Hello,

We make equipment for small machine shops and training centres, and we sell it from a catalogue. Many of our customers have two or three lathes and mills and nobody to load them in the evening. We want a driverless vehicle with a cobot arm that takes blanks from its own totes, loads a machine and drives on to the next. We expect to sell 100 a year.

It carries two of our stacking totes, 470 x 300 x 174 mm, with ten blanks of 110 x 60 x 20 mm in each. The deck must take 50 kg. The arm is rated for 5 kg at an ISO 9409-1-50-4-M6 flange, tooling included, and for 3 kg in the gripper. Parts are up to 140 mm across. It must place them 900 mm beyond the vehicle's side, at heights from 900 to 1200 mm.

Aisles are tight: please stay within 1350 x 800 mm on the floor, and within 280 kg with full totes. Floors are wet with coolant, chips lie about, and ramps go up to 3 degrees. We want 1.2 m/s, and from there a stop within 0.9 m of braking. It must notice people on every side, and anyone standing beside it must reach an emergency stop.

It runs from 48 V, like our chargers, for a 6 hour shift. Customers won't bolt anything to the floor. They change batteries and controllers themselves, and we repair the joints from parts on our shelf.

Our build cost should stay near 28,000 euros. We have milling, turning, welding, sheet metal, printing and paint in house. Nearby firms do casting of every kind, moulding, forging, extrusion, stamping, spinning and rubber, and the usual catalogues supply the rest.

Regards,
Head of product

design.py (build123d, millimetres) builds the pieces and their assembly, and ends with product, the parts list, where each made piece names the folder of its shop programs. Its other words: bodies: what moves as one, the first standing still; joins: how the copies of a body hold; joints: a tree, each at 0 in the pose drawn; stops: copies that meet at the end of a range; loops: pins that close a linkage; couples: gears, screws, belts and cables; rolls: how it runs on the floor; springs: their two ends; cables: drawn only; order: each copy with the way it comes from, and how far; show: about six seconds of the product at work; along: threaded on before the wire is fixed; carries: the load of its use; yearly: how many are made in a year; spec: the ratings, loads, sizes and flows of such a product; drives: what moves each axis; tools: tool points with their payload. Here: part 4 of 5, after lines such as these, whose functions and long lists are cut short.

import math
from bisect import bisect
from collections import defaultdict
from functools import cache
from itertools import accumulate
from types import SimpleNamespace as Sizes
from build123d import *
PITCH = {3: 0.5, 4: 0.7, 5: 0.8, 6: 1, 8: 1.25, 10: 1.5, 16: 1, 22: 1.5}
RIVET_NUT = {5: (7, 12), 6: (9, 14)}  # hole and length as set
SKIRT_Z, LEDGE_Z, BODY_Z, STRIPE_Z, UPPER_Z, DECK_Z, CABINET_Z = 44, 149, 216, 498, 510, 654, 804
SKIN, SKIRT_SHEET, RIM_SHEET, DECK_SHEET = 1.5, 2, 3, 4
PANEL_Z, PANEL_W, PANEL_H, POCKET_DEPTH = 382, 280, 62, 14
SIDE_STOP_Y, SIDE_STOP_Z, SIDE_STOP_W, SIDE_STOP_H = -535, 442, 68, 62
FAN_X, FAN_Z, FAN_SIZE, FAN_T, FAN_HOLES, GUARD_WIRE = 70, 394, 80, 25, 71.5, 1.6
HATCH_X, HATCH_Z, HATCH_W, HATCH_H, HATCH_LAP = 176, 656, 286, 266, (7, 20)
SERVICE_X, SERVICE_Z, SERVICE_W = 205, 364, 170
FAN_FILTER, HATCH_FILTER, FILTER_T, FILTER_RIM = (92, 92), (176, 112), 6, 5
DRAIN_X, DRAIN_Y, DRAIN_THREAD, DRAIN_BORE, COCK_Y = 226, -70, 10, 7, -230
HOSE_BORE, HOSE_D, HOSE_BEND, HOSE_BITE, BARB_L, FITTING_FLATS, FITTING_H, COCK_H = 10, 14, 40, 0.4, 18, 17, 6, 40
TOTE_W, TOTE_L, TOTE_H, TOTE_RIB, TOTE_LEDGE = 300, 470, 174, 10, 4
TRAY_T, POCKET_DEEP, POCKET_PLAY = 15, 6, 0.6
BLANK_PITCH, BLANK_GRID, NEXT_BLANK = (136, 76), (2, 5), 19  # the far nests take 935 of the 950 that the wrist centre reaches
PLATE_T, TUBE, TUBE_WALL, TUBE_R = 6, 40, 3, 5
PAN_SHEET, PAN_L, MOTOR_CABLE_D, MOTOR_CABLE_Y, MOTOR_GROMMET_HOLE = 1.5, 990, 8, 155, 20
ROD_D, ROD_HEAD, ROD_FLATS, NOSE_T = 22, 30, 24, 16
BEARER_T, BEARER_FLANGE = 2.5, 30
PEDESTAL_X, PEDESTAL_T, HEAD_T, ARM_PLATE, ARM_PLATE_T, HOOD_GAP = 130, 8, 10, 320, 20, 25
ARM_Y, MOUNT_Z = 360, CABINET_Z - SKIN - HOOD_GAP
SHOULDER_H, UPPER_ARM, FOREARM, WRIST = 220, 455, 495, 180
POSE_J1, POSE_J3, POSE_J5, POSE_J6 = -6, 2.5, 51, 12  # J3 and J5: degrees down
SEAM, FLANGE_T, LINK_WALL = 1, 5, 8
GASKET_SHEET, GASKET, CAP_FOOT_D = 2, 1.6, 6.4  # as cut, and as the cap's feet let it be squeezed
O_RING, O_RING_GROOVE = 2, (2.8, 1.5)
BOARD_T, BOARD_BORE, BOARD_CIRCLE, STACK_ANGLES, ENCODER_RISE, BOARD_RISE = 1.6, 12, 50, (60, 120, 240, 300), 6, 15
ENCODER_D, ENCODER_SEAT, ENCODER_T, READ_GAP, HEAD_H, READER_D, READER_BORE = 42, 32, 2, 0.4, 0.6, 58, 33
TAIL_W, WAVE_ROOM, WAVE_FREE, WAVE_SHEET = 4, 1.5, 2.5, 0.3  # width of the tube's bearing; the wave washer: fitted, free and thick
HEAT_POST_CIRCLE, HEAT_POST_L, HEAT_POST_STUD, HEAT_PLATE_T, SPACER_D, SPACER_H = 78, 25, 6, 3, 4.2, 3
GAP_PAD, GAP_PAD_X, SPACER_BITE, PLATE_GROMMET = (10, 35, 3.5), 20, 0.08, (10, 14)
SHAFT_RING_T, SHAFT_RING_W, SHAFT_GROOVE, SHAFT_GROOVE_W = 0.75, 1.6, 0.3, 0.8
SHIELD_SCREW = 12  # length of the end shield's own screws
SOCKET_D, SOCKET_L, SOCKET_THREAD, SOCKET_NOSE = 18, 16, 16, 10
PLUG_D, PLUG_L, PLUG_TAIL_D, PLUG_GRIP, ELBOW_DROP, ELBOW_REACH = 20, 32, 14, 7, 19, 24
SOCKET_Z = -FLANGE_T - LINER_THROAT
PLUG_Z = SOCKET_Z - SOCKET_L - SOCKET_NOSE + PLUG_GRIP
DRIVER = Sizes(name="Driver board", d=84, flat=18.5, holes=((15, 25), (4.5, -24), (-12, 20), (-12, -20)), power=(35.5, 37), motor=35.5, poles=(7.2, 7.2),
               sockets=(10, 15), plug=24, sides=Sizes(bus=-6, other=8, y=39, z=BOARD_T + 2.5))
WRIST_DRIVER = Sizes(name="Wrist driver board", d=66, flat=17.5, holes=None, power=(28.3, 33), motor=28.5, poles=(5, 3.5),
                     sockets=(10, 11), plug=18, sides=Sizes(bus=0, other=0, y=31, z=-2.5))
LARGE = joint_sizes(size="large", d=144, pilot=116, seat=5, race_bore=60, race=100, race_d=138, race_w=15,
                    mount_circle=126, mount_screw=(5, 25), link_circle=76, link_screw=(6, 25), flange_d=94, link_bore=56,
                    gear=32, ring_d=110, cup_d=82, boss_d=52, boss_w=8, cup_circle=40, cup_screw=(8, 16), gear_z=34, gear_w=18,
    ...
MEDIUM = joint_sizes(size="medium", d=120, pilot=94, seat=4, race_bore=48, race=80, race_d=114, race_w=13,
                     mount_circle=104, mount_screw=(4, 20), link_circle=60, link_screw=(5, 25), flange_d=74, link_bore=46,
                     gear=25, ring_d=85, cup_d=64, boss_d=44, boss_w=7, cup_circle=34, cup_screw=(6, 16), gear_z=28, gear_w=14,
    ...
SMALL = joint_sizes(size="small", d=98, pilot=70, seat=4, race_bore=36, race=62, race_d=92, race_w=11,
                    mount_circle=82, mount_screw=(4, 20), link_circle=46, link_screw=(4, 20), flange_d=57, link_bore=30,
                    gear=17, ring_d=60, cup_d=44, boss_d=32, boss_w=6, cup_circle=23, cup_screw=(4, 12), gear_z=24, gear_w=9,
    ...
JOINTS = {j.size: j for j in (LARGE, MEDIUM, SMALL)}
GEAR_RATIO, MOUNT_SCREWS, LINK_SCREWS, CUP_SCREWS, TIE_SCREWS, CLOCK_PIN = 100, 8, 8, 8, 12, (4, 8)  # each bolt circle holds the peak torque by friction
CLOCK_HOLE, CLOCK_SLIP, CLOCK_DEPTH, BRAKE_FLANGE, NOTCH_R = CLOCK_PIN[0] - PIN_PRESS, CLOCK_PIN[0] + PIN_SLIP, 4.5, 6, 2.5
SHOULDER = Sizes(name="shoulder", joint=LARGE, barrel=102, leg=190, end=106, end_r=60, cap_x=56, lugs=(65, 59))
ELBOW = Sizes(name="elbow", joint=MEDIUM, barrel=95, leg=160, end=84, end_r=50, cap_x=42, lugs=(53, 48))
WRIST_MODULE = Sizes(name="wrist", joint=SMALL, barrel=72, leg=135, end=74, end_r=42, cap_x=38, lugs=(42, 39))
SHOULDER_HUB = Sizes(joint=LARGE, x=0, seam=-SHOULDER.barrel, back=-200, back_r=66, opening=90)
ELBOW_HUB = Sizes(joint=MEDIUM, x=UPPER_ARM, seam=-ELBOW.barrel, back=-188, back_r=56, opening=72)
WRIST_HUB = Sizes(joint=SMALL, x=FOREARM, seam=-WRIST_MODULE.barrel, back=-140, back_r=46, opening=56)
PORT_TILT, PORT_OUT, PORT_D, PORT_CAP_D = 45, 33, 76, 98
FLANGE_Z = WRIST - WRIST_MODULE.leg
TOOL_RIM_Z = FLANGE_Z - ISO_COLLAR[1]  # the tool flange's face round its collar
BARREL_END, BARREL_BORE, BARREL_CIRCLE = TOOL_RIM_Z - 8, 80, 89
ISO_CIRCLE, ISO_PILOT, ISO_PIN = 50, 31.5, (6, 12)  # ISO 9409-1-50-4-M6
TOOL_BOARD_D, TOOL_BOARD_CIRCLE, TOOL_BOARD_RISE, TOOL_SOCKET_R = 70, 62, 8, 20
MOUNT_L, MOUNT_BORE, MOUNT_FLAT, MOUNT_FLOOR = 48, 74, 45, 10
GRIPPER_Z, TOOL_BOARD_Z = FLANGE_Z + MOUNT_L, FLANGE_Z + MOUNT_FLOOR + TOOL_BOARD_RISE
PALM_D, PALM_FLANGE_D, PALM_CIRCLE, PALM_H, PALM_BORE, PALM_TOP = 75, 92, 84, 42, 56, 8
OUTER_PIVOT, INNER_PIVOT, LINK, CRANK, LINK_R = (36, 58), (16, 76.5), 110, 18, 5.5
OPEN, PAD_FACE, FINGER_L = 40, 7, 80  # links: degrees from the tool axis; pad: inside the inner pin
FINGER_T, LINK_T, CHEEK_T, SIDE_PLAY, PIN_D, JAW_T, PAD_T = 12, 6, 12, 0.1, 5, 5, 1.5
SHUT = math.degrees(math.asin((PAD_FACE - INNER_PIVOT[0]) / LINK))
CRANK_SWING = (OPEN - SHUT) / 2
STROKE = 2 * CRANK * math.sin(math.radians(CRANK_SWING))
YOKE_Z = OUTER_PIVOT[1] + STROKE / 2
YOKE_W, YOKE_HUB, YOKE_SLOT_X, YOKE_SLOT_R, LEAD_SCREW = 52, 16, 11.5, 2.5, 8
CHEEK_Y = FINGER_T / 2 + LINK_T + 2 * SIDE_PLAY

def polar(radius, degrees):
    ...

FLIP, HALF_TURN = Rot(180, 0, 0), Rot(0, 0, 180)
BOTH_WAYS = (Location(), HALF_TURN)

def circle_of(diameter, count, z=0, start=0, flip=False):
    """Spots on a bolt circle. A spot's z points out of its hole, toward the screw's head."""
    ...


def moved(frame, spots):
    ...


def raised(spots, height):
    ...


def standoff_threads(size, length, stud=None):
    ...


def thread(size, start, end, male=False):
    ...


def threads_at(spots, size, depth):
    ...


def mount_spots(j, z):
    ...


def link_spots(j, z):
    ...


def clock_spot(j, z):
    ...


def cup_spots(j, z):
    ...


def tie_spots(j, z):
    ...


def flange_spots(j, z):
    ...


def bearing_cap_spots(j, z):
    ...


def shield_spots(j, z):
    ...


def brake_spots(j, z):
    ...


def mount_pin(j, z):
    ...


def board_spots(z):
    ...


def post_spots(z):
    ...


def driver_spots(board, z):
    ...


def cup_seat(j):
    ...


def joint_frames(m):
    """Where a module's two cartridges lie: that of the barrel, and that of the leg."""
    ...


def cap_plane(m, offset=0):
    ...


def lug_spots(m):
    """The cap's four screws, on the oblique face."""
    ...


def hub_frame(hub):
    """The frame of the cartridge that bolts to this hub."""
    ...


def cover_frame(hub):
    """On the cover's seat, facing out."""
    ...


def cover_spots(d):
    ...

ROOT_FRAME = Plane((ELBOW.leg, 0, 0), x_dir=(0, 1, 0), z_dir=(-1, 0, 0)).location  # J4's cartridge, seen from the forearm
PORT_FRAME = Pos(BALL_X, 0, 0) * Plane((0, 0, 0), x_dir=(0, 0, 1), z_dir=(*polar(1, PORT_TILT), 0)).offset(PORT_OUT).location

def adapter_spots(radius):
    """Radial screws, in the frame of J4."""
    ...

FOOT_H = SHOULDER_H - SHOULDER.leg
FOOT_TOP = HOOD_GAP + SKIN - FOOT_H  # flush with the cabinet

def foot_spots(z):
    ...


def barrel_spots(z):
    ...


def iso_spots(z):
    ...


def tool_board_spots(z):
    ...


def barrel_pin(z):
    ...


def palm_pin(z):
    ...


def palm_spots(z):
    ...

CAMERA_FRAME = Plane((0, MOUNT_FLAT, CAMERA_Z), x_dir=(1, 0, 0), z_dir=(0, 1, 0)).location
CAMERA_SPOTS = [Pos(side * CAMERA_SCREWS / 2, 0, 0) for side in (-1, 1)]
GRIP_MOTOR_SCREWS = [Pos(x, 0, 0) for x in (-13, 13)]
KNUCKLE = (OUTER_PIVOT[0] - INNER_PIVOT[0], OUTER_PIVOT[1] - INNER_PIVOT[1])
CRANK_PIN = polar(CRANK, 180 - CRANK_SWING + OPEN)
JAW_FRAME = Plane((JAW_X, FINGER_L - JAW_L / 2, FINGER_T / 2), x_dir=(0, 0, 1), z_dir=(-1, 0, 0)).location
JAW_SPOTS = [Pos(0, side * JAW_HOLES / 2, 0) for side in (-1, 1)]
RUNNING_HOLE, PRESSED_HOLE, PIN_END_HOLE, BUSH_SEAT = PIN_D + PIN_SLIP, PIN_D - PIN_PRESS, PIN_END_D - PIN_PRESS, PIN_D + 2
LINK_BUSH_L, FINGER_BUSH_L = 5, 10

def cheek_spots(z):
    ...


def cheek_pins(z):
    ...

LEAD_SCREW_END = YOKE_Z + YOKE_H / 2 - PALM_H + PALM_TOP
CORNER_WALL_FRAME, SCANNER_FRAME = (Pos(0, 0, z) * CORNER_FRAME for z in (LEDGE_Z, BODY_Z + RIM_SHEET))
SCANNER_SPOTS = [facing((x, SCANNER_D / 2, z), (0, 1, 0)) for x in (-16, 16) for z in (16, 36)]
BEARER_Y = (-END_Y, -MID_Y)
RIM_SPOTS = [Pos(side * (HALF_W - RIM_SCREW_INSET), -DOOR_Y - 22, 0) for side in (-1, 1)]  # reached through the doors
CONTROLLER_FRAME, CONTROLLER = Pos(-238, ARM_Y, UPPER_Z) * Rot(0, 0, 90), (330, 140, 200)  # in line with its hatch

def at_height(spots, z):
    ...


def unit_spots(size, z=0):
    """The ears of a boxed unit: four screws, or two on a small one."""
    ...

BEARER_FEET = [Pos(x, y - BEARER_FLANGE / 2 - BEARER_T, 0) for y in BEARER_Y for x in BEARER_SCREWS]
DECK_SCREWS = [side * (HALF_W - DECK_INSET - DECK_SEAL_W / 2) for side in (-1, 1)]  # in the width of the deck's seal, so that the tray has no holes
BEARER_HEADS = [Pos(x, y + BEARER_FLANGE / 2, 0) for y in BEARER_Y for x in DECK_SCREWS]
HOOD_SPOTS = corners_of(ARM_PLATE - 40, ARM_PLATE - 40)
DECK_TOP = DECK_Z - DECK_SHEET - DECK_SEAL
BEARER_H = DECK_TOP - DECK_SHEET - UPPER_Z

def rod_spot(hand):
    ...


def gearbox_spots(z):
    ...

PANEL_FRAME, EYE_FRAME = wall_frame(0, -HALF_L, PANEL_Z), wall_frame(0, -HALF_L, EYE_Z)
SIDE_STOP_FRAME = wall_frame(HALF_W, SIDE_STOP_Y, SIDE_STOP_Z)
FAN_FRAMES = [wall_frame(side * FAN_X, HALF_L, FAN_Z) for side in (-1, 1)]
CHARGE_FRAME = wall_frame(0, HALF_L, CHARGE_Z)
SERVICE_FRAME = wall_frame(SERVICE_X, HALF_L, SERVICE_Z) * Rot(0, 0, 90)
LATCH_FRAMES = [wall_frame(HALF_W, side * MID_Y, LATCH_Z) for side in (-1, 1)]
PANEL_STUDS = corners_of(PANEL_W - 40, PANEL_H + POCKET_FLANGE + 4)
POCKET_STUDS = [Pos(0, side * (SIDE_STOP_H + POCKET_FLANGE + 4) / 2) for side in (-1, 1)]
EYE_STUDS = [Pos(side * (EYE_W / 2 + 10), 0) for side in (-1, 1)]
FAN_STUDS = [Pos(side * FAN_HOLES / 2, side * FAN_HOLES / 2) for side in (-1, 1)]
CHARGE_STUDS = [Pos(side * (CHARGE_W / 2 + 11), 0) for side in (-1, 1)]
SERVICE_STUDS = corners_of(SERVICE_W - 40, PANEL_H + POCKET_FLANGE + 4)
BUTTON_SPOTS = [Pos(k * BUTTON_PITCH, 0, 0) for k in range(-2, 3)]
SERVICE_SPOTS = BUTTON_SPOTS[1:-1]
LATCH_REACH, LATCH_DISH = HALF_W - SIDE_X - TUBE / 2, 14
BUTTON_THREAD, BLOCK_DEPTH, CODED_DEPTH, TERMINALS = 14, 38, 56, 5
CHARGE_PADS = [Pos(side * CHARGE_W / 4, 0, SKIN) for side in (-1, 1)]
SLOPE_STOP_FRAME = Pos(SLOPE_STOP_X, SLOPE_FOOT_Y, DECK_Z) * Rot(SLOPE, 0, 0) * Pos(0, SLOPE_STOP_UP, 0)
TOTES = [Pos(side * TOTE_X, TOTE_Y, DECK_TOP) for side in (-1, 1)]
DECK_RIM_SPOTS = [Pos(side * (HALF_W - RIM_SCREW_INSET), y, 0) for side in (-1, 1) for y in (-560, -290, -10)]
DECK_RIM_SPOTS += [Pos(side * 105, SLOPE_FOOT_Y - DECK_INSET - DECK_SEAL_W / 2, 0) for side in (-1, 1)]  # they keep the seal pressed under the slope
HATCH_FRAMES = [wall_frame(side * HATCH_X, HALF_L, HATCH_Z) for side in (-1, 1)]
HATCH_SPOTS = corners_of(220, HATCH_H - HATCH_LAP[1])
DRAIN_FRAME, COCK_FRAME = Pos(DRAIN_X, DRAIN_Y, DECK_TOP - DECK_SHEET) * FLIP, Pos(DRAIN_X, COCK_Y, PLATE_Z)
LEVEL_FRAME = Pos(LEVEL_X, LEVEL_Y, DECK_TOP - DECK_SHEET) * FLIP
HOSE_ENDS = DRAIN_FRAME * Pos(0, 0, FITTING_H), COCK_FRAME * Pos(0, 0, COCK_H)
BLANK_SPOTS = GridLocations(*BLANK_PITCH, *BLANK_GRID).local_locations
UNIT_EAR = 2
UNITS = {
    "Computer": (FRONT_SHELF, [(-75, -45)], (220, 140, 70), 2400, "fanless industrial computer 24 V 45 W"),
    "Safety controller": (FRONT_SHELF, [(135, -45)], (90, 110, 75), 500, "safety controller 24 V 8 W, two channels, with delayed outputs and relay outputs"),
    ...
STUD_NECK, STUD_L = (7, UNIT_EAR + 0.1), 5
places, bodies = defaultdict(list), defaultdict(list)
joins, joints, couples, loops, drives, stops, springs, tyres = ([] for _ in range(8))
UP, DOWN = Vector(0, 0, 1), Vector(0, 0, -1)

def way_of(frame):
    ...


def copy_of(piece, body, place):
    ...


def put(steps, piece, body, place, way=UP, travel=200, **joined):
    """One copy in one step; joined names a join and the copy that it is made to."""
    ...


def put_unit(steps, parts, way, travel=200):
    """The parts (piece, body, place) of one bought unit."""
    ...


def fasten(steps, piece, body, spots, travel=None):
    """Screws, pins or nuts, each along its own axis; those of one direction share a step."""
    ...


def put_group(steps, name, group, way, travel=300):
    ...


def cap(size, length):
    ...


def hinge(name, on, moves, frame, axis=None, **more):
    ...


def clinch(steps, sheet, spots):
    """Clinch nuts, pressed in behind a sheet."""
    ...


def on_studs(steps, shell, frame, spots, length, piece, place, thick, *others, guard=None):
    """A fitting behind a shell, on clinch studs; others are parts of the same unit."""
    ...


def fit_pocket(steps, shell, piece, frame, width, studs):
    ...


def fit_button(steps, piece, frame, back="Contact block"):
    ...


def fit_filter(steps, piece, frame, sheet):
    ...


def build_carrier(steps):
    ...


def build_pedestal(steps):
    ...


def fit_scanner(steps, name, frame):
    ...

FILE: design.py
def build_covers(steps):
    for name, side in zip(("Front", "Rear"), BOTH_WAYS):
        group = []
        shell = put(group, f"{name} shell", "frame", Location())
        for rim, z, way in (("Lower rim", BODY_Z, DOWN), ("Shell rim", STRIPE_Z - RIM_SHEET, UP)):
            put(group, rim, "frame", side * Pos(0, 0, z), way, 20, weld=shell)
        fit_scanner(group, name.lower(), side * SCANNER_FRAME)
        frame, behind = side * SIDE_STOP_FRAME, Pos(0, 0, -SKIN)
        fit_pocket(group, shell, "Stop pocket", frame, SIDE_STOP_W, POCKET_STUDS)
        fit_button(group, "Stop button", frame * Pos(0, 0, -POCKET_DEPTH))
        if name == "Front":
            fit_pocket(group, shell, "Button panel", PANEL_FRAME, PANEL_W, PANEL_STUDS)
            for piece, spot in zip(("Stop button", "Key switch", "Red button", "Green button", "Isolator"), BUTTON_SPOTS):
                fit_button(group, piece, PANEL_FRAME * spot * Pos(0, 0, -POCKET_DEPTH))
            on_studs(group, shell, EYE_FRAME, EYE_STUDS, 10, "Depth camera", EYE_FRAME * behind, 3)
        else:
            for frame in FAN_FRAMES:
                on_studs(group, shell, frame, FAN_STUDS, 35, "Fan", frame * behind, FAN_T, guard="Fan guard")
                fit_filter(group, "Fan filter", frame, shell)
            fit_pocket(group, shell, "Service panel", SERVICE_FRAME, SERVICE_W, SERVICE_STUDS)
            for piece, back, spot in zip(("Charge socket", "Brake selector", "Release button"), ("Socket body", "Coded switch", "Contact block"), SERVICE_SPOTS):
                fit_button(group, piece, SERVICE_FRAME * spot * Pos(0, 0, -POCKET_DEPTH), back)
            on_studs(group, shell, CHARGE_FRAME, CHARGE_STUDS, 10, "Charge block", CHARGE_FRAME * behind, 3, *(("Charge pad", "frame", CHARGE_FRAME * behind * pad) for pad in CHARGE_PADS))
        put_group(steps, f"{name.lower()} body", group, -Plane(side).y_dir, 450)
        for spot in moved(side, at_height(RIM_SPOTS, STRIPE_Z - RIM_SHEET)):  # in through the door's opening
            x, y, _ = spot.position
            steps.append({"put": [copy_of("Button screw M6x12", "frame", spot * FLIP)], "path": [[0, 0, -30], [0, -y, 0], [x, 0, 0]]})
    ears = moved(CONTROLLER_FRAME, unit_spots(CONTROLLER))
    fasten(steps, "Controller stud", "frame", ears[:2])
    fasten(steps, cap(4, 16), "frame", raised(ears[:2], STUD_L))
    steps.append({"put": [copy_of("Arm controller", "frame", CONTROLLER_FRAME)], "path": [[0, 20, 0], [0, 0, 40], [0, 400, 0]]})  # as it goes through its hatch
    fasten(steps, cap(4, 12), "frame", raised(ears[2:], UNIT_EAR))
    for k, y in enumerate(BEARER_Y, 1):
        group = []
        bearer = put(group, "Deck bearer", "frame", Pos(0, y, UPPER_Z))
        clinch(group, bearer, [Pos(x, y + BEARER_FLANGE / 2, UPPER_Z + BEARER_H - BEARER_T) for x in DECK_SCREWS])
        put_group(steps, f"bearer {k}", group, UP, 50)
    fasten(steps, "Button screw M5x10", "frame", at_height(BEARER_FEET, UPPER_Z + BEARER_T))
    group = []
    deck = put(group, "Deck", "frame", Location())
    clinch(group, deck, at_height(DECK_RIM_SPOTS, DECK_TOP - DECK_SHEET))
    put(group, "Deck seal", "frame", Pos(0, 0, DECK_TOP), UP, 20, glue=deck)
    tail = put(group, "Hose tail", "frame", DRAIN_FRAME, DOWN, 20)
    put(group, "Level switch", "frame", LEVEL_FRAME, DOWN, 20)
    put_group(steps, "deck", group, UP, 50)
    fasten(steps, "Countersunk screw M5x10", "frame", at_height(BEARER_HEADS, DECK_TOP))
    hose = copy_of("Drain hose", "frame", Location())
    steps.append({"put": [hose], "in_place": "threaded"})
    joins.extend([hose, fitting, "press"] for fitting in (tail, "Drain cock-1"))
    for end in HOSE_ENDS:
        steps.append({"put": [clip := copy_of("Hose clip", "frame", end * Pos(0, 0, BARB_L / 3))], "in_place": "opened"})
        joins.append([clip, hose, "clamp"])
    group = []
    shell = put(group, "Upper shell", "frame", Location())
    for frame in HATCH_FRAMES:
        clinch(group, shell, moved(frame, at_height(HATCH_SPOTS, -SKIN)))
    rim = put(group, "Deck rim", "frame", Location(), UP, 200, weld=shell)  # TIG, unbroken and ground flush
    hood = put(group, "Hood", "frame", Location(), UP, 200, weld=[shell, rim])
    put(group, "Hood seal", "frame", Pos(0, ARM_Y, CABINET_Z), UP, 15, snap=hood)
    fit_button(group, "Stop button", SLOPE_STOP_FRAME)
    put_group(steps, "upper body", group, UP, 350)
    fasten(steps, "Countersunk screw M5x16", "frame", at_height(DECK_RIM_SPOTS, DECK_Z))  # heads bedded in sealant
    fasten(steps, "Button screw M5x10", "frame", moved(Pos(0, ARM_Y, CABINET_Z), HOOD_SPOTS))


def close_carrier(steps):
    for side in BOTH_WAYS:
        put(steps, "Door", "frame", side, Plane(side).x_dir, 80)
        fasten(steps, "Latch", "frame", moved(side, LATCH_FRAMES), 60)
        fasten(steps, "Button screw M6x50", "frame", moved(side, raised(LATCH_FRAMES, 1.5 - LATCH_DISH)))
    for frame in HATCH_FRAMES:
        hatch = put(steps, "Hatch", "frame", frame, way_of(frame), 30)
        fasten(steps, "Button screw M5x6", "frame", moved(frame, at_height(HATCH_SPOTS, SKIN)))
        fit_filter(steps, "Hatch filter", frame * Pos(0, 0, SKIN), hatch)


def clock(steps, body, spot, seat):
    """A dowel, pressed to the floor of its hole in the seat."""
    put(steps, "Dowel 4x8", body, spot * Pos(0, 0, -CLOCK_DEPTH), way_of(spot), 20, press=seat)


def build_output(j, frame, turned, case, output):
    """Flange, output bearing, flexspline and cable tube, built aside; gives the steps, the outer race, the flexspline and the tube."""
    size, steps, rear = j.size.capitalize(), [], way_of(frame)
    flange = put(steps, f"{size} output flange", output, turned)
    put(steps, "Dowel 4x8", output, turned * clock_spot(j, -0.5)[0], -rear, 20, press=flange)
    tube = put(steps, f"{size} cable tube", output, turned, rear, 30, press=flange)
    outer, inner = put_unit(steps, [(f"{size} outer race", case, frame), (f"{size} inner race", output, turned)], rear, 140)
    joins.append([inner, flange, "press"])
    fasten(steps, "Countersunk screw M3x10", output, moved(turned, flange_spots(j, -FLANGE_T)))
    cup = put(steps, f"{size} flexspline", output, turned, rear, 140, press=flange)
    fasten(steps, cap(*j.cup_screw), output, moved(turned, cup_spots(j, cup_seat(j))), 30)
    put(steps, f"{size} tube seal", output, turned, rear, 120, press=tube)
    return steps, outer, cup, tube


def put_bearing(steps, kind, place, way, *carriers):
    """Gives its outer and its inner ring; carriers: the body of each."""
    return put_unit(steps, [(f"{ring} ring {kind}", body, place) for ring, body in zip(("Outer", "Inner"), carriers)], way, 60)


def build_motor(j, frame, case, rotor):
    """The motor, finished aside from wave generator to encoder ring. The front stays open until all is pressed on from the rear, so that a tube anvil
    backs the shaft through the fixed bearing's inner ring, and no press goes through the balls. Gives the steps, stator and rotor, and the wave generator."""
    size, steps, rear, front = j.size.capitalize(), [], way_of(frame), -way_of(frame)
    at = lambda z: frame * Pos(0, 0, z)
    housing = put(steps, f"{size} motor housing", case, frame)
    stator = put(steps, f"{size} stator", case, frame, rear, 60, glue=housing)
    outer, inner = put_bearing(steps, j.bearing, at(j.front_z), front, case, rotor)
    joins.append([outer, housing, "press"])
    shaft = put(steps, f"{size} rotor shaft", rotor, frame, rear, 90, press=inner)
    magnets = put(steps, f"{size} rotor", rotor, frame, rear, 70, glue=shaft)
    joins.append([put_bearing(steps, j.bearing, at(j.rear_z), rear, case, rotor)[1], shaft, "press"])
    put(steps, f"{size} wave washer", case, at(j.rear_z + j.bearing_w), rear, 40)
    put(steps, f"{size} end shield", case, frame, rear, 40)
    fasten(steps, f"Countersunk screw M3x{SHIELD_SCREW}", case, moved(frame, shield_spots(j, j.shield_end)))
    joins.append([put_unit(steps, [(f"{size} brake", case, frame), (f"{size} brake disc", rotor, frame)], rear, 50)[1], shaft, "press"])
    fasten(steps, cap(3, 10), case, moved(frame, brake_spots(j, j.shield_end + BRAKE_FLANGE)), 25)
    hub = put(steps, f"{size} encoder hub", rotor, frame, rear, 30, press=shaft)
    put(steps, f"{size} shaft ring", rotor, at(j.front_z - SHAFT_RING_T), front, 30, snap=shaft)
    retainer = put(steps, f"{size} bearing cap", case, frame, front, 40)
    fasten(steps, f"Countersunk screw M3x{j.cap_screw}", case, moved(frame, bearing_cap_spots(j, j.gear_end)))
    put(steps, f"{size} shaft seal", case, at(j.seal_z), front, 40, press=retainer)
    generator = put(steps, f"{size} wave generator", rotor, frame, front, 60, press=shaft)  # the anvil backs the shaft's tail
    put(steps, "Motor encoder ring", rotor, at(j.track_z), rear, 30, glue=hub)
    return steps, [stator, magnets], generator


def driver_frames(j, frame):
    """The undersides of the lower and the upper driver."""
    return [frame * Pos(0, 0, z) * way for z, way in zip(j.boards, BOTH_WAYS)]


def stack_drivers(steps, name, j, frame, case):
    rear = way_of(frame)
    for k, at in enumerate(driver_frames(j, frame)):
        if j.cooled:
            under, length, group = -SPACER_H - HEAT_PLATE_T, (HEAT_POST_L, BOARD_RISE)[k], []
            fasten(steps, f"Heat post M5x{length}", case, moved(at, post_spots(under - length)), 30)
            plate = put(group, "Heat plate", case, at * Pos(0, 0, under))
            joins.extend([spacer, plate, "press"] for spacer in fasten(group, "Clinch spacer", case, moved(at, driver_spots(j.driver, under))))
            put(group, "Plate grommet", case, at * Pos(0, 0, under) * FLIP, -rear, 15, snap=plate)
            put(group, "Gap pad", case, at * Pos(GAP_PAD_X, 0, -SPACER_H), rear, 20, glue=plate)
            put(group, j.driver.name, case, at, rear, 30)
            fasten(group, cap(3, 6), case, moved(at, driver_spots(j.driver, BOARD_T)))
            put_group(steps, f"{name} driver {k + 1}", group, rear, 40)
        else:
            fasten(steps, f"Standoff M3x{BOARD_RISE}", case, moved(at, board_spots(-BOARD_RISE)))
            put(steps, j.driver.name, case, at, rear, 30)
    if j.cooled:
        fasten(steps, cap(5, 10), case, moved(at, post_spots(-SPACER_H)))
    else:
        fasten(steps, cap(3, 6), case, moved(at, board_spots(BOARD_T)))


def build_cartridge(steps, name, j, frame, case, output, casting, drivers, limit, pose=0):
    """One joint, built aside and bolted into its module's casting. case and output are bodies; the one nearer the base carries the other.
    The round flexspline is meshed with the circular spline first; the wave generator goes in last, with the motor, whose brake is freed so that it can be turned."""
    size, rotor, group = j.size.capitalize(), f"{name} rotor", []
    rear, front = way_of(frame), -way_of(frame)
    at = lambda z: frame * Pos(0, 0, z)
    turned = frame * Rot(0, 0, pose)
    collar = put(group, f"{size} gear housing", case, frame)
    put(group, f"{size} circular spline", case, frame, rear, 30, press=collar)
    aside, race, cup, tube = build_output(j, frame, turned, case, output)
    put_group(group, f"{name} output", aside, front, 140)
    joins.append([race, collar, "press"])
    aside, motor, generator = build_motor(j, frame, case, rotor)
    put_group(group, f"{name} motor", aside, rear, 110)
    fasten(group, cap(*j.tie_screw), case, moved(frame, tie_spots(j, j.shield_end)))
    joins.append([put_bearing(group, j.tail, at(j.tail_z), rear, rotor, output)[1], tube, "press"])
    fasten(group, f"Standoff M3x{ENCODER_RISE}", case, moved(frame, board_spots(j.brake_end)))
    put(group, "Encoder board", case, at(j.reader_end - BOARD_T), rear, 30)
    put(group, f"{size} output encoder ring", output, at(j.reader_end + HEAD_H + READ_GAP), rear, 30, glue=tube)
    liner = put(group, f"{size} tube liner" if name in OUTLETS else "Tool tube liner", output, turned, front, 140, glue=tube)
    if j.cooled or not drivers:
        fasten(group, cap(3, 6), case, moved(frame, board_spots(j.reader_end)))
    if drivers:
        stack_drivers(group, name, j, frame, case)
    clock(steps, case, frame * mount_pin(j, j.collar)[0], casting)
    put_group(steps, f"{name} cartridge", group, front, 200)
    fasten(steps, cap(*j.mount_screw), case, moved(frame, mount_spots(j, j.mount_screw[0] + 0.3)))
    put(steps, f"{size} face seal", case, at(-SEAM), front, 30, glue=collar)
    if name in OUTLETS:
        put(steps, "Trunk socket", output, OUTLETS[name] * Pos(0, 0, SOCKET_Z), front, 30, snap=liner)
    outward = name in ("J2", "J4", "J6")
    hinge(name, *((case, output) if outward else (output, case)), frame, range=list(limit))
    hinge(rotor, case, rotor, frame)
    couples.append({"follows": rotor, "drive": name, "ratio": -GEAR_RATIO if outward else GEAR_RATIO, "between": [generator, cup], "unit": True})
    drives.append({"joint": name, "by": motor, "rated": j.rated, "peak": j.peak, "speed": j.speed, "brake": True})


def bolt_link(steps, j, frame, body):
    fasten(steps, cap(*j.link_screw), body, moved(frame, link_spots(j, -FLANGE_T - LINK_WALL)))


def close_module(steps, m, frame):
    name = m.name.capitalize()
    put(steps, f"{name} gasket", m.name, frame * cap_plane(m, (GASKET - GASKET_SHEET) / 2).location, Plane(frame).x_dir, 80)
    put(steps, f"{name} cap", m.name, frame, Plane(frame).x_dir, 100)
    fasten(steps, cap(3, 10), m.name, moved(frame, raised(lug_spots(m), GASKET + 2.5)), 50)


def close_opening(steps, piece, body, frame, opening):
    put(steps, f"O-ring {opening}x{O_RING}", body, frame * Pos(0, 0, O_RING_GROOVE[1] / 2), way_of(frame), 30)
    put(steps, piece, body, frame, way_of(frame), 30)
    fasten(steps, cap(3, 8), body, moved(frame, raised(cover_spots(opening), 2)))


# The frames of the links, as the arm stands
SHOULDER_AT = Pos(0, ARM_Y, MOUNT_Z + SHOULDER_H) * Rot(0, 0, POSE_J1)
UPPER_ARM_AT = SHOULDER_AT * Plane((0, 0, 0), x_dir=(0, 0, 1), z_dir=(0, 1, 0)).location
ELBOW_AT = SHOULDER_AT * Pos(0, 0, UPPER_ARM) * Rot(POSE_J3 - 90, 0, 0)
FOREARM_AT = ELBOW_AT * Plane((0, 0, 0), x_dir=(0, 0, -1), z_dir=(0, -1, 0)).location
WRIST_AT = ELBOW_AT * Pos(0, 0, -FOREARM) * Rot(POSE_J5, 0, 0)
(J2, J1), (J3, J4), (J5, J6) = (moved(at, joint_frames(m)) for at, m in ((SHOULDER_AT, SHOULDER), (ELBOW_AT, ELBOW), (WRIST_AT, WRIST_MODULE)))
FOOT_AT = Pos(0, ARM_Y, MOUNT_Z + FOOT_H)
TOOL_AT = WRIST_AT * Pos(0, 0, -WRIST_MODULE.leg) * Rot(0, 0, POSE_J6) * FLIP
GRIPPER_AT = TOOL_AT * Pos(0, 0, GRIPPER_Z)
# Where each joint's output is bolted on, and how its trunk socket is turned: X points along the link
SEATS = {"J1": FOOT_AT, "J2": UPPER_ARM_AT * hub_frame(SHOULDER_HUB), "J3": UPPER_ARM_AT * hub_frame(ELBOW_HUB), "J4": FOREARM_AT * ROOT_FRAME,
         "J5": FOREARM_AT * hub_frame(WRIST_HUB), "J6": TOOL_AT * FLIP}
OUTLETS = {name: SEATS[name] * (HALF_TURN if name in ("J3", "J5") else Location()) for name in ("J1", "J2", "J3", "J4", "J5")}


def turn_between(frame, other):
    """Degrees about their common axis."""
    return Plane(frame).x_dir.get_signed_angle(Plane(other).x_dir, way_of(frame))


def plug_in(steps, name, body, *path):
    """A link cable's plug. A straight one is drawn off its socket and then leaves by that path; an elbow comes straight out under the link's cover."""
    place, off = OUTLETS[name] * Pos(0, 0, PLUG_Z), -way_of(OUTLETS[name])
    if path:
        steps.append({"put": [copy_of("Trunk plug", body, place)], "path": [list(move) for move in (off * (PLUG_GRIP + 5), *path)]})
    else:
        put(steps, "Trunk elbow plug", body, place, off, 90)

def build_arm(steps):
    def module(m, at, *axes):
        group = []
        casting = put(group, f"{m.name.capitalize()} housing", m.name, at)
        for (name, frame, output, limit), drivers in zip(axes, (False, True)):  # the leg's, then the barrel's
            build_cartridge(group, name, m.joint, frame, m.name, output, casting, drivers, limit, turn_between(frame, SEATS[name]))
        return group

    group = module(SHOULDER, SHOULDER_AT, ("J1", J1, "frame", (-360 - POSE_J1, 360 - POSE_J1)), ("J2", J2, "upper arm", (-135, 135)))
    put(group, "Foot", "frame", FOOT_AT, DOWN, 50)
    bolt_link(group, LARGE, FOOT_AT, "frame")
    put_group(steps, "shoulder module", group, UP, 100)
    fasten(steps, cap(8, 35), "frame", moved(FOOT_AT, foot_spots(FOOT_TOP - 9)))
    put(steps, "Upper arm", "upper arm", UPPER_ARM_AT, -way_of(J2), 50)
    bolt_link(steps, LARGE, SEATS["J2"], "upper arm")
    group = module(ELBOW, ELBOW_AT, ("J4", J4, "forearm", (-360, 360)), ("J3", J3, "upper arm", (-240 - POSE_J3, 60 - POSE_J3)))
    put(group, "Forearm adapter", "forearm", SEATS["J4"], -way_of(J4), 50)
    bolt_link(group, MEDIUM, SEATS["J4"], "forearm")
    put_group(steps, "elbow module", group, way_of(J3), 50)
    bolt_link(steps, MEDIUM, SEATS["J3"], "upper arm")
    put(steps, "Forearm", "forearm", FOREARM_AT, -way_of(J4), 50)
    fasten(steps, "Countersunk screw M5x16", "forearm", moved(SEATS["J4"], adapter_spots(MEDIUM.d / 2)))
    group = module(WRIST_MODULE, WRIST_AT, ("J6", J6, "tool", (-360, 360)), ("J5", J5, "forearm", (-150 - POSE_J5, 150 - POSE_J5)))
    out = way_of(TOOL_AT)
    barrel = put(group, "End barrel", "tool", TOOL_AT, out, 30)
    bolt_link(group, SMALL, SEATS["J6"], "tool")
    clock(group, "tool", TOOL_AT * barrel_pin(BARREL_END)[0], barrel)
    flange = put(group, "Tool flange", "tool", TOOL_AT, out, 30)
    fasten(group, cap(3, 10), "tool", moved(TOOL_AT, barrel_spots(TOOL_RIM_Z - 3.5)), 20)
    put(group, "Dowel 6x12", "tool", TOOL_AT * circle_of(ISO_CIRCLE, 1, FLANGE_Z - ISO_PIN[1] / 2)[0], out, 20, press=flange)
    put_group(steps, "wrist module", group, way_of(J5), 50)
    bolt_link(steps, SMALL, SEATS["J5"], "forearm")
    plug_in(steps, "J1", "frame", (0, 0, -80), (HATCH_X - HATCH_W / 2 + 40, 0, 0), (0, 300, 0))  # through a hatch
    plug_in(steps, "J4", "forearm", way_of(FOREARM_AT * PORT_FRAME) * 90)
    for name, body in (("J2", "upper arm"), ("J3", "upper arm"), ("J5", "forearm")):
        plug_in(steps, name, body)
    for hub, at, body in ((SHOULDER_HUB, UPPER_ARM_AT, "upper arm"), (ELBOW_HUB, UPPER_ARM_AT, "upper arm"), (WRIST_HUB, FOREARM_AT, "forearm")):
        close_opening(steps, f"{hub.joint.size.capitalize()} link cover", body, at * cover_frame(hub), hub.opening)
    close_opening(steps, "Forearm cap", "forearm", FOREARM_AT * PORT_FRAME, PORT_D)
    for m, at in ((SHOULDER, SHOULDER_AT), (ELBOW, ELBOW_AT), (WRIST_MODULE, WRIST_AT)):
        close_module(steps, m, at)
    mount = put(steps, "Camera mount", "tool", TOOL_AT, out, 30)
    fasten(steps, cap(6, 20), "tool", moved(TOOL_AT, iso_spots(FLANGE_Z + MOUNT_FLOOR)), 60)
    fasten(steps, f"Standoff M3x{TOOL_BOARD_RISE}", "tool", moved(TOOL_AT, tool_board_spots(FLANGE_Z + MOUNT_FLOOR)), 50)
    put(steps, "Tool board", "tool", TOOL_AT * Pos(0, 0, TOOL_BOARD_Z), out, 40)
    fasten(steps, cap(3, 6), "tool", moved(TOOL_AT, tool_board_spots(TOOL_BOARD_Z + BOARD_T)), 40)
    clock(steps, "tool", TOOL_AT * palm_pin(GRIPPER_Z)[0], mount)
    camera = TOOL_AT * CAMERA_FRAME
    put_unit(steps, [("Wrist camera", "tool", camera), ("Camera window", "tool", camera)], way_of(camera), 30)
    fasten(steps, cap(3, 12), "tool", moved(camera, raised(CAMERA_SPOTS, 5)), 50)


def build_gripper(steps):
    group, out, roof = [], way_of(GRIPPER_AT), GRIPPER_AT * Pos(0, 0, PALM_H - PALM_TOP)
    flats = [GRIPPER_AT * side * Plane.XZ.location for side in BOTH_WAYS]
    palm = put(group, "Palm", "tool", GRIPPER_AT)
    for spot in moved(GRIPPER_AT, cheek_pins(PALM_H)):
        clock(group, "tool", spot, palm)
    cheeks = [put(group, "Cheek", "tool", flat * Pos(0, 0, CHEEK_Y), out, 30) for flat in flats]
    fasten(group, cap(4, 16), "tool", moved(GRIPPER_AT, cheek_spots(PALM_H - PALM_TOP)), 55)
    motor = put_unit(group, [("Grip motor", "tool", roof), ("Lead screw", "lead screw", roof)], -out, 90)
    fasten(group, cap(3, 10), "tool", moved(GRIPPER_AT * Pos(0, 0, PALM_H - 3.5), GRIP_MOTOR_SCREWS), 60)
    yoke = put(group, "Yoke", "yoke", GRIPPER_AT * Pos(0, 0, YOKE_Z), out, 50)
    hinge("lead screw", "tool", "lead screw", roof, range=[0, STROKE / PITCH[LEAD_SCREW] * 360])
    joints.append({"name": "grip", "type": "slide", "on": "tool", "moves": "yoke", "at": list((GRIPPER_AT * Pos(0, 0, YOKE_Z)).position), "axis": list(out), "range": [-STROKE, 0]})
    couples.append({"follows": "grip", "drive": "lead screw", "ratio": -PITCH[LEAD_SCREW] / 360, "between": [yoke, motor[1]]})
    drives.append({"joint": "lead screw", "by": motor, "rated": 0.6, "peak": 2, "speed": 3400, "brake": False})  # 150 N at the pads; the screw locks itself
    layers = -FINGER_T / 2 - SIDE_PLAY - LINK_T, FINGER_T / 2 + SIDE_PLAY
    for k, flat in enumerate(flats, 1):
        outer_at, inner_at = (flat * Pos(*pivot) * Rot(0, 0, -OPEN) for pivot in (OUTER_PIVOT, INNER_PIVOT))
        tip_at = inner_at * Pos(0, LINK, 0) * Rot(0, 0, OPEN)
        outer, inner, tip, block, side, finger = f"outer link {k}", f"inner link {k}", f"finger {k}", f"slide block {k}", way_of(flat), []
        blade = tip_at * Pos(0, 0, -FINGER_T / 2)
        knuckle = put(finger, "Finger", tip, blade)
        for pin in ((0, 0), KNUCKLE):  # bushes are pressed until the ram lands on the face
            put(finger, "Finger bush", tip, tip_at * Pos(*pin, FINGER_T / 2 - FINGER_BUSH_L), side, 20, press=knuckle)
        jaw = put(finger, "Jaw", tip, blade * JAW_FRAME, way_of(blade * JAW_FRAME), 20)
        fasten(finger, "Countersunk screw M3x10", tip, moved(blade * JAW_FRAME, raised(JAW_SPOTS, JAW_T)))
        put(finger, "Pad", tip, blade * JAW_FRAME * Pos(0, 0, JAW_T), way_of(blade * JAW_FRAME), 20, glue=jaw)
        for piece, body, at, pins in (("Inner link", inner, inner_at, [(0, LINK)]), ("Outer link", outer, outer_at, [(0, LINK), CRANK_PIN])):
            dowels = [put(finger, "Link pin", body, at * Pos(*pins[0]), side, 40)]
            plate = put(finger, piece, body, at * Pos(0, 0, layers[0]), -side, 20, press=dowels)
            dowels += [put(finger, "Link pin", body, at * Pos(*pin), side, 40, press=plate) for pin in pins[1:]]
            for pin in pins[1:]:
                put(finger, "Slide block", block, at * Pos(*pin) * Rot(0, 0, OPEN), side, 20)
            plates = plate, put(finger, piece, body, at * Pos(0, 0, layers[1]), side, 20, press=dowels)
            for link, z, way in zip(plates, (layers[0], layers[1] + LINK_T - LINK_BUSH_L), (-side, side)):
                put(finger, "Link bush", body, at * Pos(0, 0, z), way, 20, press=link)
        put_group(group, f"finger {k}", finger, Plane(flat).x_dir, 80)
        pivots = [put(group, "Dowel 5x45", "tool", at * Pos(0, 0, -22.5), side, 60, press=cheeks) for at in (outer_at, inner_at)]
        hinge(outer, "tool", outer, outer_at, range=[0, OPEN - SHUT])
        hinge(inner, "tool", inner, inner_at, range=[0, OPEN - SHUT])
        hinge(tip, outer, tip, outer_at * Pos(0, LINK, 0), range=[SHUT - OPEN, 0])
        loops.append({"between": [tip, inner], "at": list(tip_at.position), "axis": list(side)})
        crank_pin = list((outer_at * Pos(*CRANK_PIN)).position)
        joints.append({"name": block, "type": "slide", "on": "yoke", "moves": block, "at": crank_pin, "axis": list(Plane(flat).x_dir), "range": [polar(CRANK, CRANK_SWING)[0] - CRANK, 0]})
        loops.append({"between": [block, outer], "at": crank_pin, "axis": list(side)})
    stops.extend([{"joint": "grip", "at": 0, "between": [yoke, pivots[1]]}, {"joint": "grip", "at": -STROKE, "between": [yoke, palm]}])
    put_group(steps, "gripper", group, out, 40)
    fasten(steps, cap(4, 12), "tool", moved(GRIPPER_AT, palm_spots(6)))


def load_totes(steps):
    picked = f"Blank-{NEXT_BLANK}"
    for at in TOTES:
        tote = put(steps, "Tote", "frame", at, UP, 30, rests="Deck-1")
        top = at * Pos(0, 0, TOTE_H - TOTE_LEDGE)
        tray = put(steps, "Part tray", "frame", top, UP, 30, rests=tote)
        joins.extend([blank, tray, "rests"] for blank in fasten(steps, "Blank", "frame", moved(top, at_height(BLANK_SPOTS, TRAY_T - POCKET_DEEP))) if blank != picked)
    bodies["frame"].remove(picked)
    bodies["blank"].append(picked)
    joints.append({"name": "pick", "type": "slide", "on": "frame", "moves": "blank", "at": list(places["Blank"][NEXT_BLANK - 1].position), "axis": list(UP), "range": [0, 120], "loose": True})


order = []
for stage in (build_carrier, build_pedestal, build_covers, build_arm, close_carrier, build_gripper, load_totes):
    stage(order)


def copies(piece, shape):
    return [place * shape for place in places[piece]]


# ---------------------------------------------------------------- What each piece is
ALUMINIUM, HARD_ALUMINIUM, BENT_ALUMINIUM, CASTING = "aluminium 6061-T6", "aluminium 7075-T6", "aluminium 5052-H32", "aluminium A356"
STEEL, SHEET_STEEL, GALVANISED, SHAFT_STEEL = "mild steel S235", "steel DC01", "galvanised steel DX51D", "alloy steel 42CrMo4"
KEY_STEEL, BEARING_STEEL, BRONZE, RUBBER, PRINTED, ACETAL = "steel C45", "bearing steel 100Cr6", "phosphor bronze", "rubber NBR", "PA12", "acetal (POM)"
WHITE, DARK, BLACK, FRAME_GREY, NYLON = "#f1f2f0 paint", "#3a3d3f paint", "#202122 paint", "#55595c paint", "#e9e7e0 plastic"


def made(material, finish, *names, **more):
    return {name: {"folder": name.lower().replace(" ", "_"), "material": material, "finish": finish, **more} for name in names}


def bought(name, what, finish, grams, material="steel", **more):
    return {name: {"bought": what, "finish": finish, "material": material, "grams": grams, **more}}


def standard_pieces():
    norms = {"Cap screw": "ISO4762", "Button screw": "ISO7380", "Countersunk screw": "ISO10642", "Nut": "ISO10511", "Dowel": "ISO2338", "Stud": "STUD",
             "Clinch nut": "CLINCH", "O-ring": "ORING"}
    return {name: {"bought": f"{norms[kind]} {size}"} for name in places for kind, _, size in [name.rpartition(" ")] if kind in norms}


def joint_pieces(j):
    size, g = j.size.capitalize(), j.grams
    race, gear = f"sealed crossed roller bearing {j.race_bore} x {j.race_d} x {j.race_w} with mounting holes, made to order", f"strain wave reducer, cup type, size {j.gear}, {GEAR_RATIO}:1"
    motor, brake = f"frameless brushless motor {j.stator_d} x {j.stator_w}, 48 V {j.watts} W", f"spring-applied brake 48 V 6 W, {j.brake_torque} N m"
    return {
        **made(ALUMINIUM, WHITE, f"{size} gear housing"),
        **made(ALUMINIUM, "aluminium", f"{size} motor housing", f"{size} bearing cap", f"{size} end shield"),
        **made(HARD_ALUMINIUM, "aluminium", f"{size} output flange"),
        **made(SHAFT_STEEL, "steel", f"{size} rotor shaft", f"{size} cable tube", f"{size} encoder hub"),
        **made(PRINTED, WHITE, f"{size} link cover"),
        **made(PRINTED, NYLON, f"{size} tube liner"),
        **bought(f"{size} outer race", race, "steel", g.race[0]),
        **bought(f"{size} inner race", race, "steel", g.race[1], threads=threads_at(link_spots(j, 0), j.link_screw[0], j.race_w) + threads_at(flange_spots(j, 0), 3, j.race_w)),
        **bought(f"{size} circular spline", gear, "steel", g.gear[0]),
        **bought(f"{size} flexspline", gear, "steel", g.gear[1], threads=threads_at(cup_spots(j, j.cup_z - j.boss_w), j.cup_screw[0], j.boss_w)),
        **bought(f"{size} wave generator", gear, "steel", g.gear[2]),
        **bought(f"{size} stator", motor, "copper", g.motor[0]),
        **bought(f"{size} rotor", motor, "blackened steel", g.motor[1]),
        **bought(f"Inner ring {j.bearing}", f"BEARING {j.bearing}" if j.journal <= 25 else f"ball bearing {j.bearing}-2RS", "steel", g.bearing[0]),
        **bought(f"Outer ring {j.bearing}", f"BEARING {j.bearing}" if j.journal <= 25 else f"ball bearing {j.bearing}-2RS", "steel", g.bearing[1]),
        **bought(f"{size} brake", brake, "blackened steel", g.brake[0], threads=threads_at(board_spots(j.brake_end), 3, 6.5)),
        **bought(f"{size} brake disc", brake, "steel", g.brake[1]),
        **bought(f"Inner ring {j.tail}", f"thin ball bearing {j.tail}-ZZ, {j.tube_seat} x {j.tail_d} x {TAIL_W}", "steel", g.tail[0]),
        **bought(f"Outer ring {j.tail}", f"thin ball bearing {j.tail}-ZZ, {j.tube_seat} x {j.tail_d} x {TAIL_W}", "steel", g.tail[1]),
        f"{size} wave washer": {"bought": f"wave washer for a {j.bearing_d} bearing seat, {WAVE_FREE} high when free", "finish": "blackened steel", "material": "spring steel", "flexible": True},
        f"{size} shaft ring": {"bought": f"spiral retaining ring for a shaft of {j.journal}, {SHAFT_RING_T} thick", "finish": "blackened steel", "material": "spring steel"},
        **bought(f"{size} output encoder ring", f"absolute magnetic encoder ring {ENCODER_D}, bore {j.tube_seat}", "blackened steel", 17),
        **bought(f"{size} shaft seal", f"lip seal {j.journal} x {j.seal_d} x {j.seal_w}", "black rubber", 3, RUBBER),
        **bought(f"{size} face seal", f"axial lip seal {j.d - 7} x {j.d - 1}, made to order", "#6a6d70 plastic", 1, RUBBER),
        **bought(f"{size} tube seal", f"V-ring seal, type A, for a shaft of {j.tube_d}", "black rubber", 1, RUBBER),
    }


def control(name, what, finish):
    return bought(name, what, finish, 30, "PA6", threads=[thread(22, (0, 0, -1), (0, 0, -BUTTON_THREAD), male=True)])


WHEEL_MOTOR, CASTER = "servo motor 48 V 400 W with brake, encoder and planetary gearbox 20:1", "swivel castor 100 mm, 150 kg"
GRIP_MOTOR, WRIST_CAMERA, CHARGE = "brushless gear motor 48 V 50 W 9:1 with driver, encoder, thrust bearing and M8 lead screw", "wrist camera 24 V 4 W", "charging contact block 60 V 50 A"
TRUNK_POLES, PLUG_THREADS = "60 V, 2 x 30 A, 6 signal poles and a shielded pair", threads_at([Location()], SOCKET_THREAD, PLUG_GRIP)
FAN_MAT, HATCH_MAT = ("open-cell air filter mat G3 in a magnet rim, {} x {}".format(*size) for size in (FAN_FILTER, HATCH_FILTER))
pieces = {
    **made(STEEL, FRAME_GREY, "Base plate", "Pivot lug", "Caster pad", "Floor rail", "Top rail", "Cross tube", "Battery beam", "Battery tray", "End post", "Door post", "Pedestal foot", "Pedestal post", "Pedestal head"),
    **made(SHEET_STEEL, FRAME_GREY, "Wheel arch", "Arch wall", "Gearbox cover"),
    **made(SHEET_STEEL, WHITE, "End skirt", "Skirt ledge", "Side skirt", "Front shell", "Rear shell", "Lower rim", "Shell rim", "Door", "Upper shell", "Hood", "Hatch"),
    **made(STEEL, WHITE, "Deck rim"),
    **made(GALVANISED, "zinc steel", "Deck bearer"),
    **made(KEY_STEEL, "steel", "Slide block"),
    **made(BEARING_STEEL, "steel", "Link pin"),
    **made(ALUMINIUM, "#202122 anodised", "Top plate", "Palm", "Cheek", "Inner link", "Outer link", "Finger", "Jaw"),
    **made(ALUMINIUM, "aluminium", "Front shelf", "Rear shelf", "Shell hanger", "Controller stud", "Arm plate", "Deck", "Wheel hub", "Bearing spacer", "Tool flange", "Heat plate"),
    **made(ALUMINIUM, "aluminium", "Swing arm", threads=threads_at([rod_spot(1)], 10, NOSE_T)),
    **made(ALUMINIUM, "aluminium", "Right swing arm", threads=threads_at([rod_spot(-1)], 10, NOSE_T)),
    **made(BENT_ALUMINIUM, "aluminium", "Floor pan"),
    **made(ALUMINIUM, WHITE, "Foot", "Forearm adapter", "End barrel", "Camera mount"),
    **made(BENT_ALUMINIUM, WHITE, "Corner wall", "Scanner bracket"),
    **made(BENT_ALUMINIUM, "#6c7073 paint", "Button panel", "Stop pocket", "Service panel"),
    **made(CASTING, WHITE, "Shoulder housing", "Elbow housing", "Wrist housing", "Upper arm", "Forearm"),
    **made(PRINTED, DARK, "Shoulder cap", "Elbow cap", "Wrist cap", "Forearm cap"),
    **made(PRINTED, NYLON, "Tool tube liner"),
    **made(RUBBER, "black rubber", "Shoulder gasket", "Elbow gasket", "Wrist gasket", "Pad"),
    **made("PC", "#5cf566 plastic", "Side light band", "Middle light band", "Short light band", "End light band"),
    **made(SHAFT_STEEL, "blackened steel", "Axle", "Pivot pin"),
    **made(SHAFT_STEEL, "blackened steel", "Stop rod", threads=[thread(10, (0, 0, -3), (0, 0, -NOSE_T), male=True)]),
    **made(BRONZE, "bronze", "Pivot bush", "Yoke"),
    **made("spring steel", "blackened steel", "Wheel spring"),
    **made(ACETAL, "#3c3f42 plastic", "Part tray"),
    **made("FR4", "#1d4f9c plastic", DRIVER.name, WRIST_DRIVER.name),
    **standard_pieces(),
    **{name: piece for j in JOINTS.values() for name, piece in joint_pieces(j).items()},
    **{name: piece for unit, (_, _, _, grams, what) in UNITS.items() for name, piece in bought(unit, what, "#3f4448 paint", grams, "aluminium").items()},
    **{f"Standoff M{size}x{length}": {"bought": f"hexagon spacer M{size} x {length}, male and female", "finish": "brass", "material": "brass", "threads": standoff_threads(size, length)}
       for size, length in ((3, ENCODER_RISE), (3, TOOL_BOARD_RISE), (3, BOARD_RISE), (5, HOOD_GAP))},
    **{f"Heat post M5x{length}": {"bought": f"aluminium hexagon spacer M5 x {length}, male and female", "finish": "aluminium", "material": "aluminium", "threads": standoff_threads(5, length, stud)}
       for length, stud in ((HEAT_POST_L, HEAT_POST_STUD), (BOARD_RISE, None))},
    **{f"Rivet nut M{size}": {"bought": f"countersunk blind rivet nut M{size}", "finish": "zinc steel", "material": "steel", "set": True,
                              "threads": [thread(size, (0, 0, -TUBE_WALL - 1.5), (0, 0, -length))]} for size, (_, length) in RIVET_NUT.items()},
    "Dowel 5x45": {"bought": "hardened dowel pin ISO 8734, 5 m6 x 45", "finish": "steel", "material": BEARING_STEEL},
    "Inner ring 6005": {"bought": "BEARING 6005"},
    "Outer ring 6005": {"bought": "BEARING 6005"},
    "E-clip": {"bought": "DIN6799 12"},
    **bought("Circlip", "circlip DIN 471, 25 x 1.2", "blackened steel", 2, "spring steel"),
    **bought("Link bush", f"lined plain bush ISO 3547, {PIN_D} x {BUSH_SEAT} x {LINK_BUSH_L}", "bronze", 0.7),
    **bought("Finger bush", f"lined plain bush ISO 3547, {PIN_D} x {BUSH_SEAT} x {FINGER_BUSH_L}", "bronze", 1.4),
    **bought("Clinch spacer", "self-clinching spacer M3 x 6, threaded through", "zinc steel", 0.4, threads=[thread(3, (0, 0, 0), (0, 0, HEAT_PLATE_T + SPACER_H))]),
    **bought("Gap pad", "insulating thermal gap pad 6 W/mK, 10 x 35 x 3.5", "#8fa3b5 plastic", 4, "silicone"),
    **bought("Motor encoder ring", f"magnetic encoder ring {ENCODER_D} x {ENCODER_SEAT} x {ENCODER_T}", "blackened steel", 8),
    **bought("Floor grommet", f"membrane grommet {MOTOR_CABLE_D} for a {MOTOR_GROMMET_HOLE} hole in {PAN_SHEET} sheet", "black rubber", 2, RUBBER),
    **bought("Hood seal", "edge trim with sealing lip, white, joined to a ring", "#e6e7e4 plastic", 14, "silicone"),
    **bought("Deck seal", "closed-cell NBR foam strip 24 x 3, self-adhesive", "black rubber", 25, "foam"),
    **bought("Hose tail", f"hose tail M{DRAIN_THREAD} for a hose of {HOSE_BORE}", "brass", 18, "brass", threads=[thread(DRAIN_THREAD, (0, 0, 0), (0, 0, -DECK_SHEET), male=True)]),
    **bought("Drain cock", f"drain cock M{DRAIN_THREAD} with a tail for a hose of {HOSE_BORE}", "brass", 75, "brass", threads=[thread(DRAIN_THREAD, (0, 0, 0), (0, 0, -PLATE_T - 4), male=True)]),
    **bought("Drain hose", f"oil-resistant NBR hose {HOSE_BORE} x {HOSE_D}, 570 long", "black rubber", 55, RUBBER),
    **bought("Hose clip", f"spring band hose clip {HOSE_D}", "zinc steel", 2, "spring steel"),
    **bought("Level switch", f"optical level switch M{DRAIN_THREAD}, 24 V 1 W, off when wet", "steel", 30, threads=[thread(DRAIN_THREAD, (0, 0, 0), (0, 0, -DECK_SHEET), male=True)]),
    **bought("Fan filter", FAN_MAT, "#2b2d2f plastic", 2, "foam"),
    **bought("Fan filter magnet", FAN_MAT, "black rubber", 35, "ferrite magnet"),
    **bought("Hatch filter", HATCH_MAT, "#2b2d2f plastic", 5, "foam"),
    **bought("Hatch filter magnet", HATCH_MAT, "black rubber", 58, "ferrite magnet"),
    **bought("Plate grommet", "cable grommet {} for a {} hole in 3 sheet".format(*PLATE_GROMMET), "black rubber", 1, RUBBER),
    **bought("Pocket seal", "closed-cell NBR foam strip 5 x 17, self-adhesive, 62 long", "black rubber", 0.5, "foam"),
    **bought("Wheel motor", WHEEL_MOTOR, BLACK, 2900, threads=threads_at(gearbox_spots(0), 5, 10)),
    **bought("Gearbox shaft", WHEEL_MOTOR, "steel", 80),
    **bought("Tyre", "antistatic bond-on polyurethane tyre 200 x 40 x 160", "#3b3b3b plastic", 800, "polyurethane"),
    **bought("Caster plate", CASTER, "zinc steel", 450),
    **bought("Caster fork", CASTER, "zinc steel", 500),
    **bought("Caster wheel", CASTER, "#3b3b3b plastic", 550, "polyurethane"),
    **bought("Battery", "lithium iron phosphate battery 48 V 60 Ah with protection board, thermistor and remote switch", "#30353a paint", 32000),
    **bought("Arm controller", "arm controller 48 V 40 A with 24 V logic supply, CAN FD, Ethernet, 30 A output fuse, safe stop 1 and 2 and safe torque off", "#3f4448 paint", 6000, "aluminium"),
    **bought("Scanner", "safety laser scanner 270 degrees with Ethernet, 80 x 80 x 95, 24 V 6 W", "#17181a plastic", 800, "PC", threads=threads_at(SCANNER_SPOTS, 5, 8)),
    **bought("Side LED strip", "RGB LED strip 24 V 10 W, 990 long", "#5cf566 plastic", 35, "FR4"),
    **bought("End LED strip", "RGB LED strip 24 V 5 W, 470 long", "#5cf566 plastic", 17, "FR4"),
    **bought("Depth camera", "depth camera 5 V 2 W", "#17181a plastic", 90, "aluminium"),
    **bought("Fan", "fan 80 x 25, 24 V 2 W", "black plastic", 85, "PBT-GF30"),
    **bought("Fan guard", "wire finger guard 80", "zinc steel", 18),
    **bought("Charge block", CHARGE, "black plastic", 220, "PA6"),
    **bought("Charge pad", CHARGE, "copper", 48, "copper"),
    **bought("Latch", "flush panel latch for a captive M6 screw", "#9aa3a3 paint", 110, "zinc"),
    **control("Stop button", "emergency stop head, 22 mm", "#d3202c plastic"),
    **control("Key switch", "mode selector head, 22 mm", "#17181a plastic"),
    **control("Red button", "lit push button head, 22 mm, red", "#f01818 plastic"),
    **control("Green button", "lit push button head, 22 mm, green", "#1fd04a plastic"),
    **control("Isolator", "main switch head, 22 mm", "#35525e plastic"),
    **control("Brake selector", "coded selector head, 22 mm: off, J1 to J6, wheels", "#17181a plastic"),
    **control("Release button", "hold-to-run push button head, 22 mm", "#1f5fbf plastic"),
    **control("Charge socket", "keyed panel socket 60 V 10 A with cap, 22 mm", "#17181a plastic"),
    **bought("Socket body", "terminal body of the panel socket 60 V 10 A, with blocking diode", "black plastic", 35, "PA6", threads=[thread(22, (0, 0, 0), (0, 0, -BUTTON_THREAD))]),
    **bought("Contact block", "switch contact block for a 22 mm head, 24 V 6 A, two channels", "black plastic", 35, "PA6", threads=[thread(22, (0, 0, 0), (0, 0, -BUTTON_THREAD))]),
    **bought("Coded switch", "coded rotary switch for a 22 mm head, 24 V 1 A, four poles, eight positions with detents", "black plastic", 60, "PA6",
             threads=[thread(22, (0, 0, 0), (0, 0, -BUTTON_THREAD))]),
    **bought("Trunk socket", f"keyed hybrid connector socket with releasable crimp contacts, {TRUNK_POLES}", "black plastic", 14, "PA6",
             threads=[thread(SOCKET_THREAD, (0, 0, -SOCKET_L), (0, 0, -SOCKET_L - SOCKET_NOSE), male=True)]),
    **bought("Trunk plug", f"keyed hybrid connector plug with screw collar, straight, {TRUNK_POLES}", "black plastic", 16, "PA6", threads=PLUG_THREADS),
    **bought("Trunk elbow plug", f"keyed hybrid connector plug with screw collar, angled, {TRUNK_POLES}", "black plastic", 18, "PA6", threads=PLUG_THREADS),
    **bought("Encoder board", "dual encoder read board 3.3 V 0.2 W", "#1f7a3d plastic", 9, "FR4"),
    **bought("Tool board", "tool input and output board 48 V, with 24 V 20 W", "#1f7a3d plastic", 20, "FR4"),
    **bought("Wrist camera", WRIST_CAMERA, WHITE, 160, "aluminium"),
    **bought("Camera window", WRIST_CAMERA, "#17181a plastic", 2, "glass"),
    **bought("Grip motor", GRIP_MOTOR, "steel", 290, threads=threads_at(GRIP_MOTOR_SCREWS, 3, 7)),
    **bought("Lead screw", GRIP_MOTOR, "steel", 20, threads=[thread(LEAD_SCREW, (0, 0, 4), (0, 0, LEAD_SCREW_END), male=True)]),
    **bought("Tote", "stacking tote 470 x 300 x 174", "#1479c4 plastic", 1300, "PP", prop=True),
    **bought("Blank", "sawn aluminium blank 110 x 60 x 20", "#dedbd8 paint", 352, "aluminium", prop=True),
}

# ---------------------------------------------------------------- Cables
# 48 V, 80 A   battery > main fuse > terminal block (16 mm2).
# Charging     charge block > contactor 3 > a 50 A branch of the terminal block. The pads are dead until the safety controller has found the dock.
#              A hand charger in the service panel's socket feeds a 10 A branch; it also wakes a robot whose battery is flat.
# 48 V drives  terminal block > contactor 1 > contactor 2 > the power stages of wheel drive (2 x 30 A peak) and arm controller (40 A peak), 10 mm2.
# 24 V, 15 A   terminal block > converter > safety controller, computer, router, inertial unit, both fans, and the logic of wheel drive and arm controller.
# Standby      a 2 A branch of the terminal block, ahead of the contactors > arm controller > STANDBY core: each driver makes its 3.3 V (0.3 A) and its
#              12 V (0.3 A) from it. Controllers and encoders stay alive through every stop; the arm controller stores each joint's turn count.
# 48 V arm     arm controller (30 A fuse) > 4 mm2 > J1 and J2 drivers (25 A fuses) > 2.5 mm2 > J3 and J4 drivers (25 A) > 2.5 mm2 > J5 and J6 drivers (5 A)
#              > 0.5 mm2 > tool board. Each driver has a supply socket in and, behind its fuse, one out.
# Trunk        two cores for power, three pairs for the bus (CAN FD; RUN and its ground; BRAKES and STANDBY) and the camera's shielded pair. In pedestal, upper
#              arm and forearm it is a sheathed cable that doesn't move, with a plug on each joint's socket: these are reached through a hatch, the link
#              covers and the forearm's cap, and with them off the arm parts at the foot and at each module. In a module it is loose, fine-stranded ETFE
#              cores, which only swing round each other in the tubes' nylon liners when a joint turns. They are threaded from the drivers outward, crimp
#              contacts first, and come out the same way when these are released from the socket; the drivers' plugs never pass a bore.
#              Behind J6 the cores have a bow of 6 mm slack (a full turn takes 1 mm), and end with the same contacts in the tool board's plug.
# Tool         tool board > grip motor (48 V, 1.1 A, 3.6 A peak; driver and encoder built in) and wrist camera (24 V).
# J1 to J6     a driver each: the lower of a module for its barrel, the upper for its leg. Three motor leads go to socket J2: 2.5 mm2 on the large joints
#              (14 A, 33 A peak), 1.5 mm2 on the medium (8 A, 19 A), 0.5 mm2 on the small (3 A, 7 A). Both encoders go to J3, the brake (0.13 A) to J6.
# Wheels       motor, brake (24 V) and encoder share one hybrid cable to each axis of the wheel drive.
# Stops        four stop buttons, the mode key and both scanners go to the safety controller on two channels. A scanner asks for safe stop 2: the drives
#              brake under power and hold. A stop button asks for safe stop 1: they brake under power; after 0.5 s the safety controller opens BRAKES and
#              drops RUN, which takes the arm's gate drivers' 12 V away; after 1.2 s it takes the wheels' torque off and drops contactors 1 and 2.
#              The spring brakes then only hold.
# Release      with the contactors open, the service panel's selector and hold-to-run button free one joint's brake, in pulses, or both wheels', from the
#              standby supply: a person can be freed, and the carrier pushed. The selector's switch gives its eight positions as three bits and parity.
# Data         computer > router > safety controller, wheel drive, arm controller and both scanners, whose ranges the computer finds its place and the
#              dock by; depth camera and inertial unit on the computer's USB.
#              The main switch works the battery's remote input. The lit buttons, the light bands and the tray's level switch hang on the safety controller's standard terminals.
# Air          both fans blow in through filters, and the air leaves by the hatches' filters.
# The looms are tied to the posts, each shell's leads have a plug and slack, and the link cables are tied in; ties and the other plugs are left out
cables = []
RED_CORE, BLACK_CORE, ORANGE_SHEATH, GREY_SHEATH, YELLOW_SHEATH = "#c0281e plastic", "black rubber", "#e06a14 plastic", "#8b9094 plastic", "#e2c21c plastic"
BEND, LOOM_X, LOOM_Y = 3.2, -230, 175  # bend radius in diameters; where the loom passes the battery
TRUNK_CORES, PAIR, CAMERA_PAIR = (3.6, 3, 3, 1.6), 1.6, 2.4  # the power cores in foot, upper arm, forearm and tool
LINK_CABLE_D, TOOL_BOW = 10, ((0, 0, 12), (0, 9, 24), (0, 0, 36))
looms = []
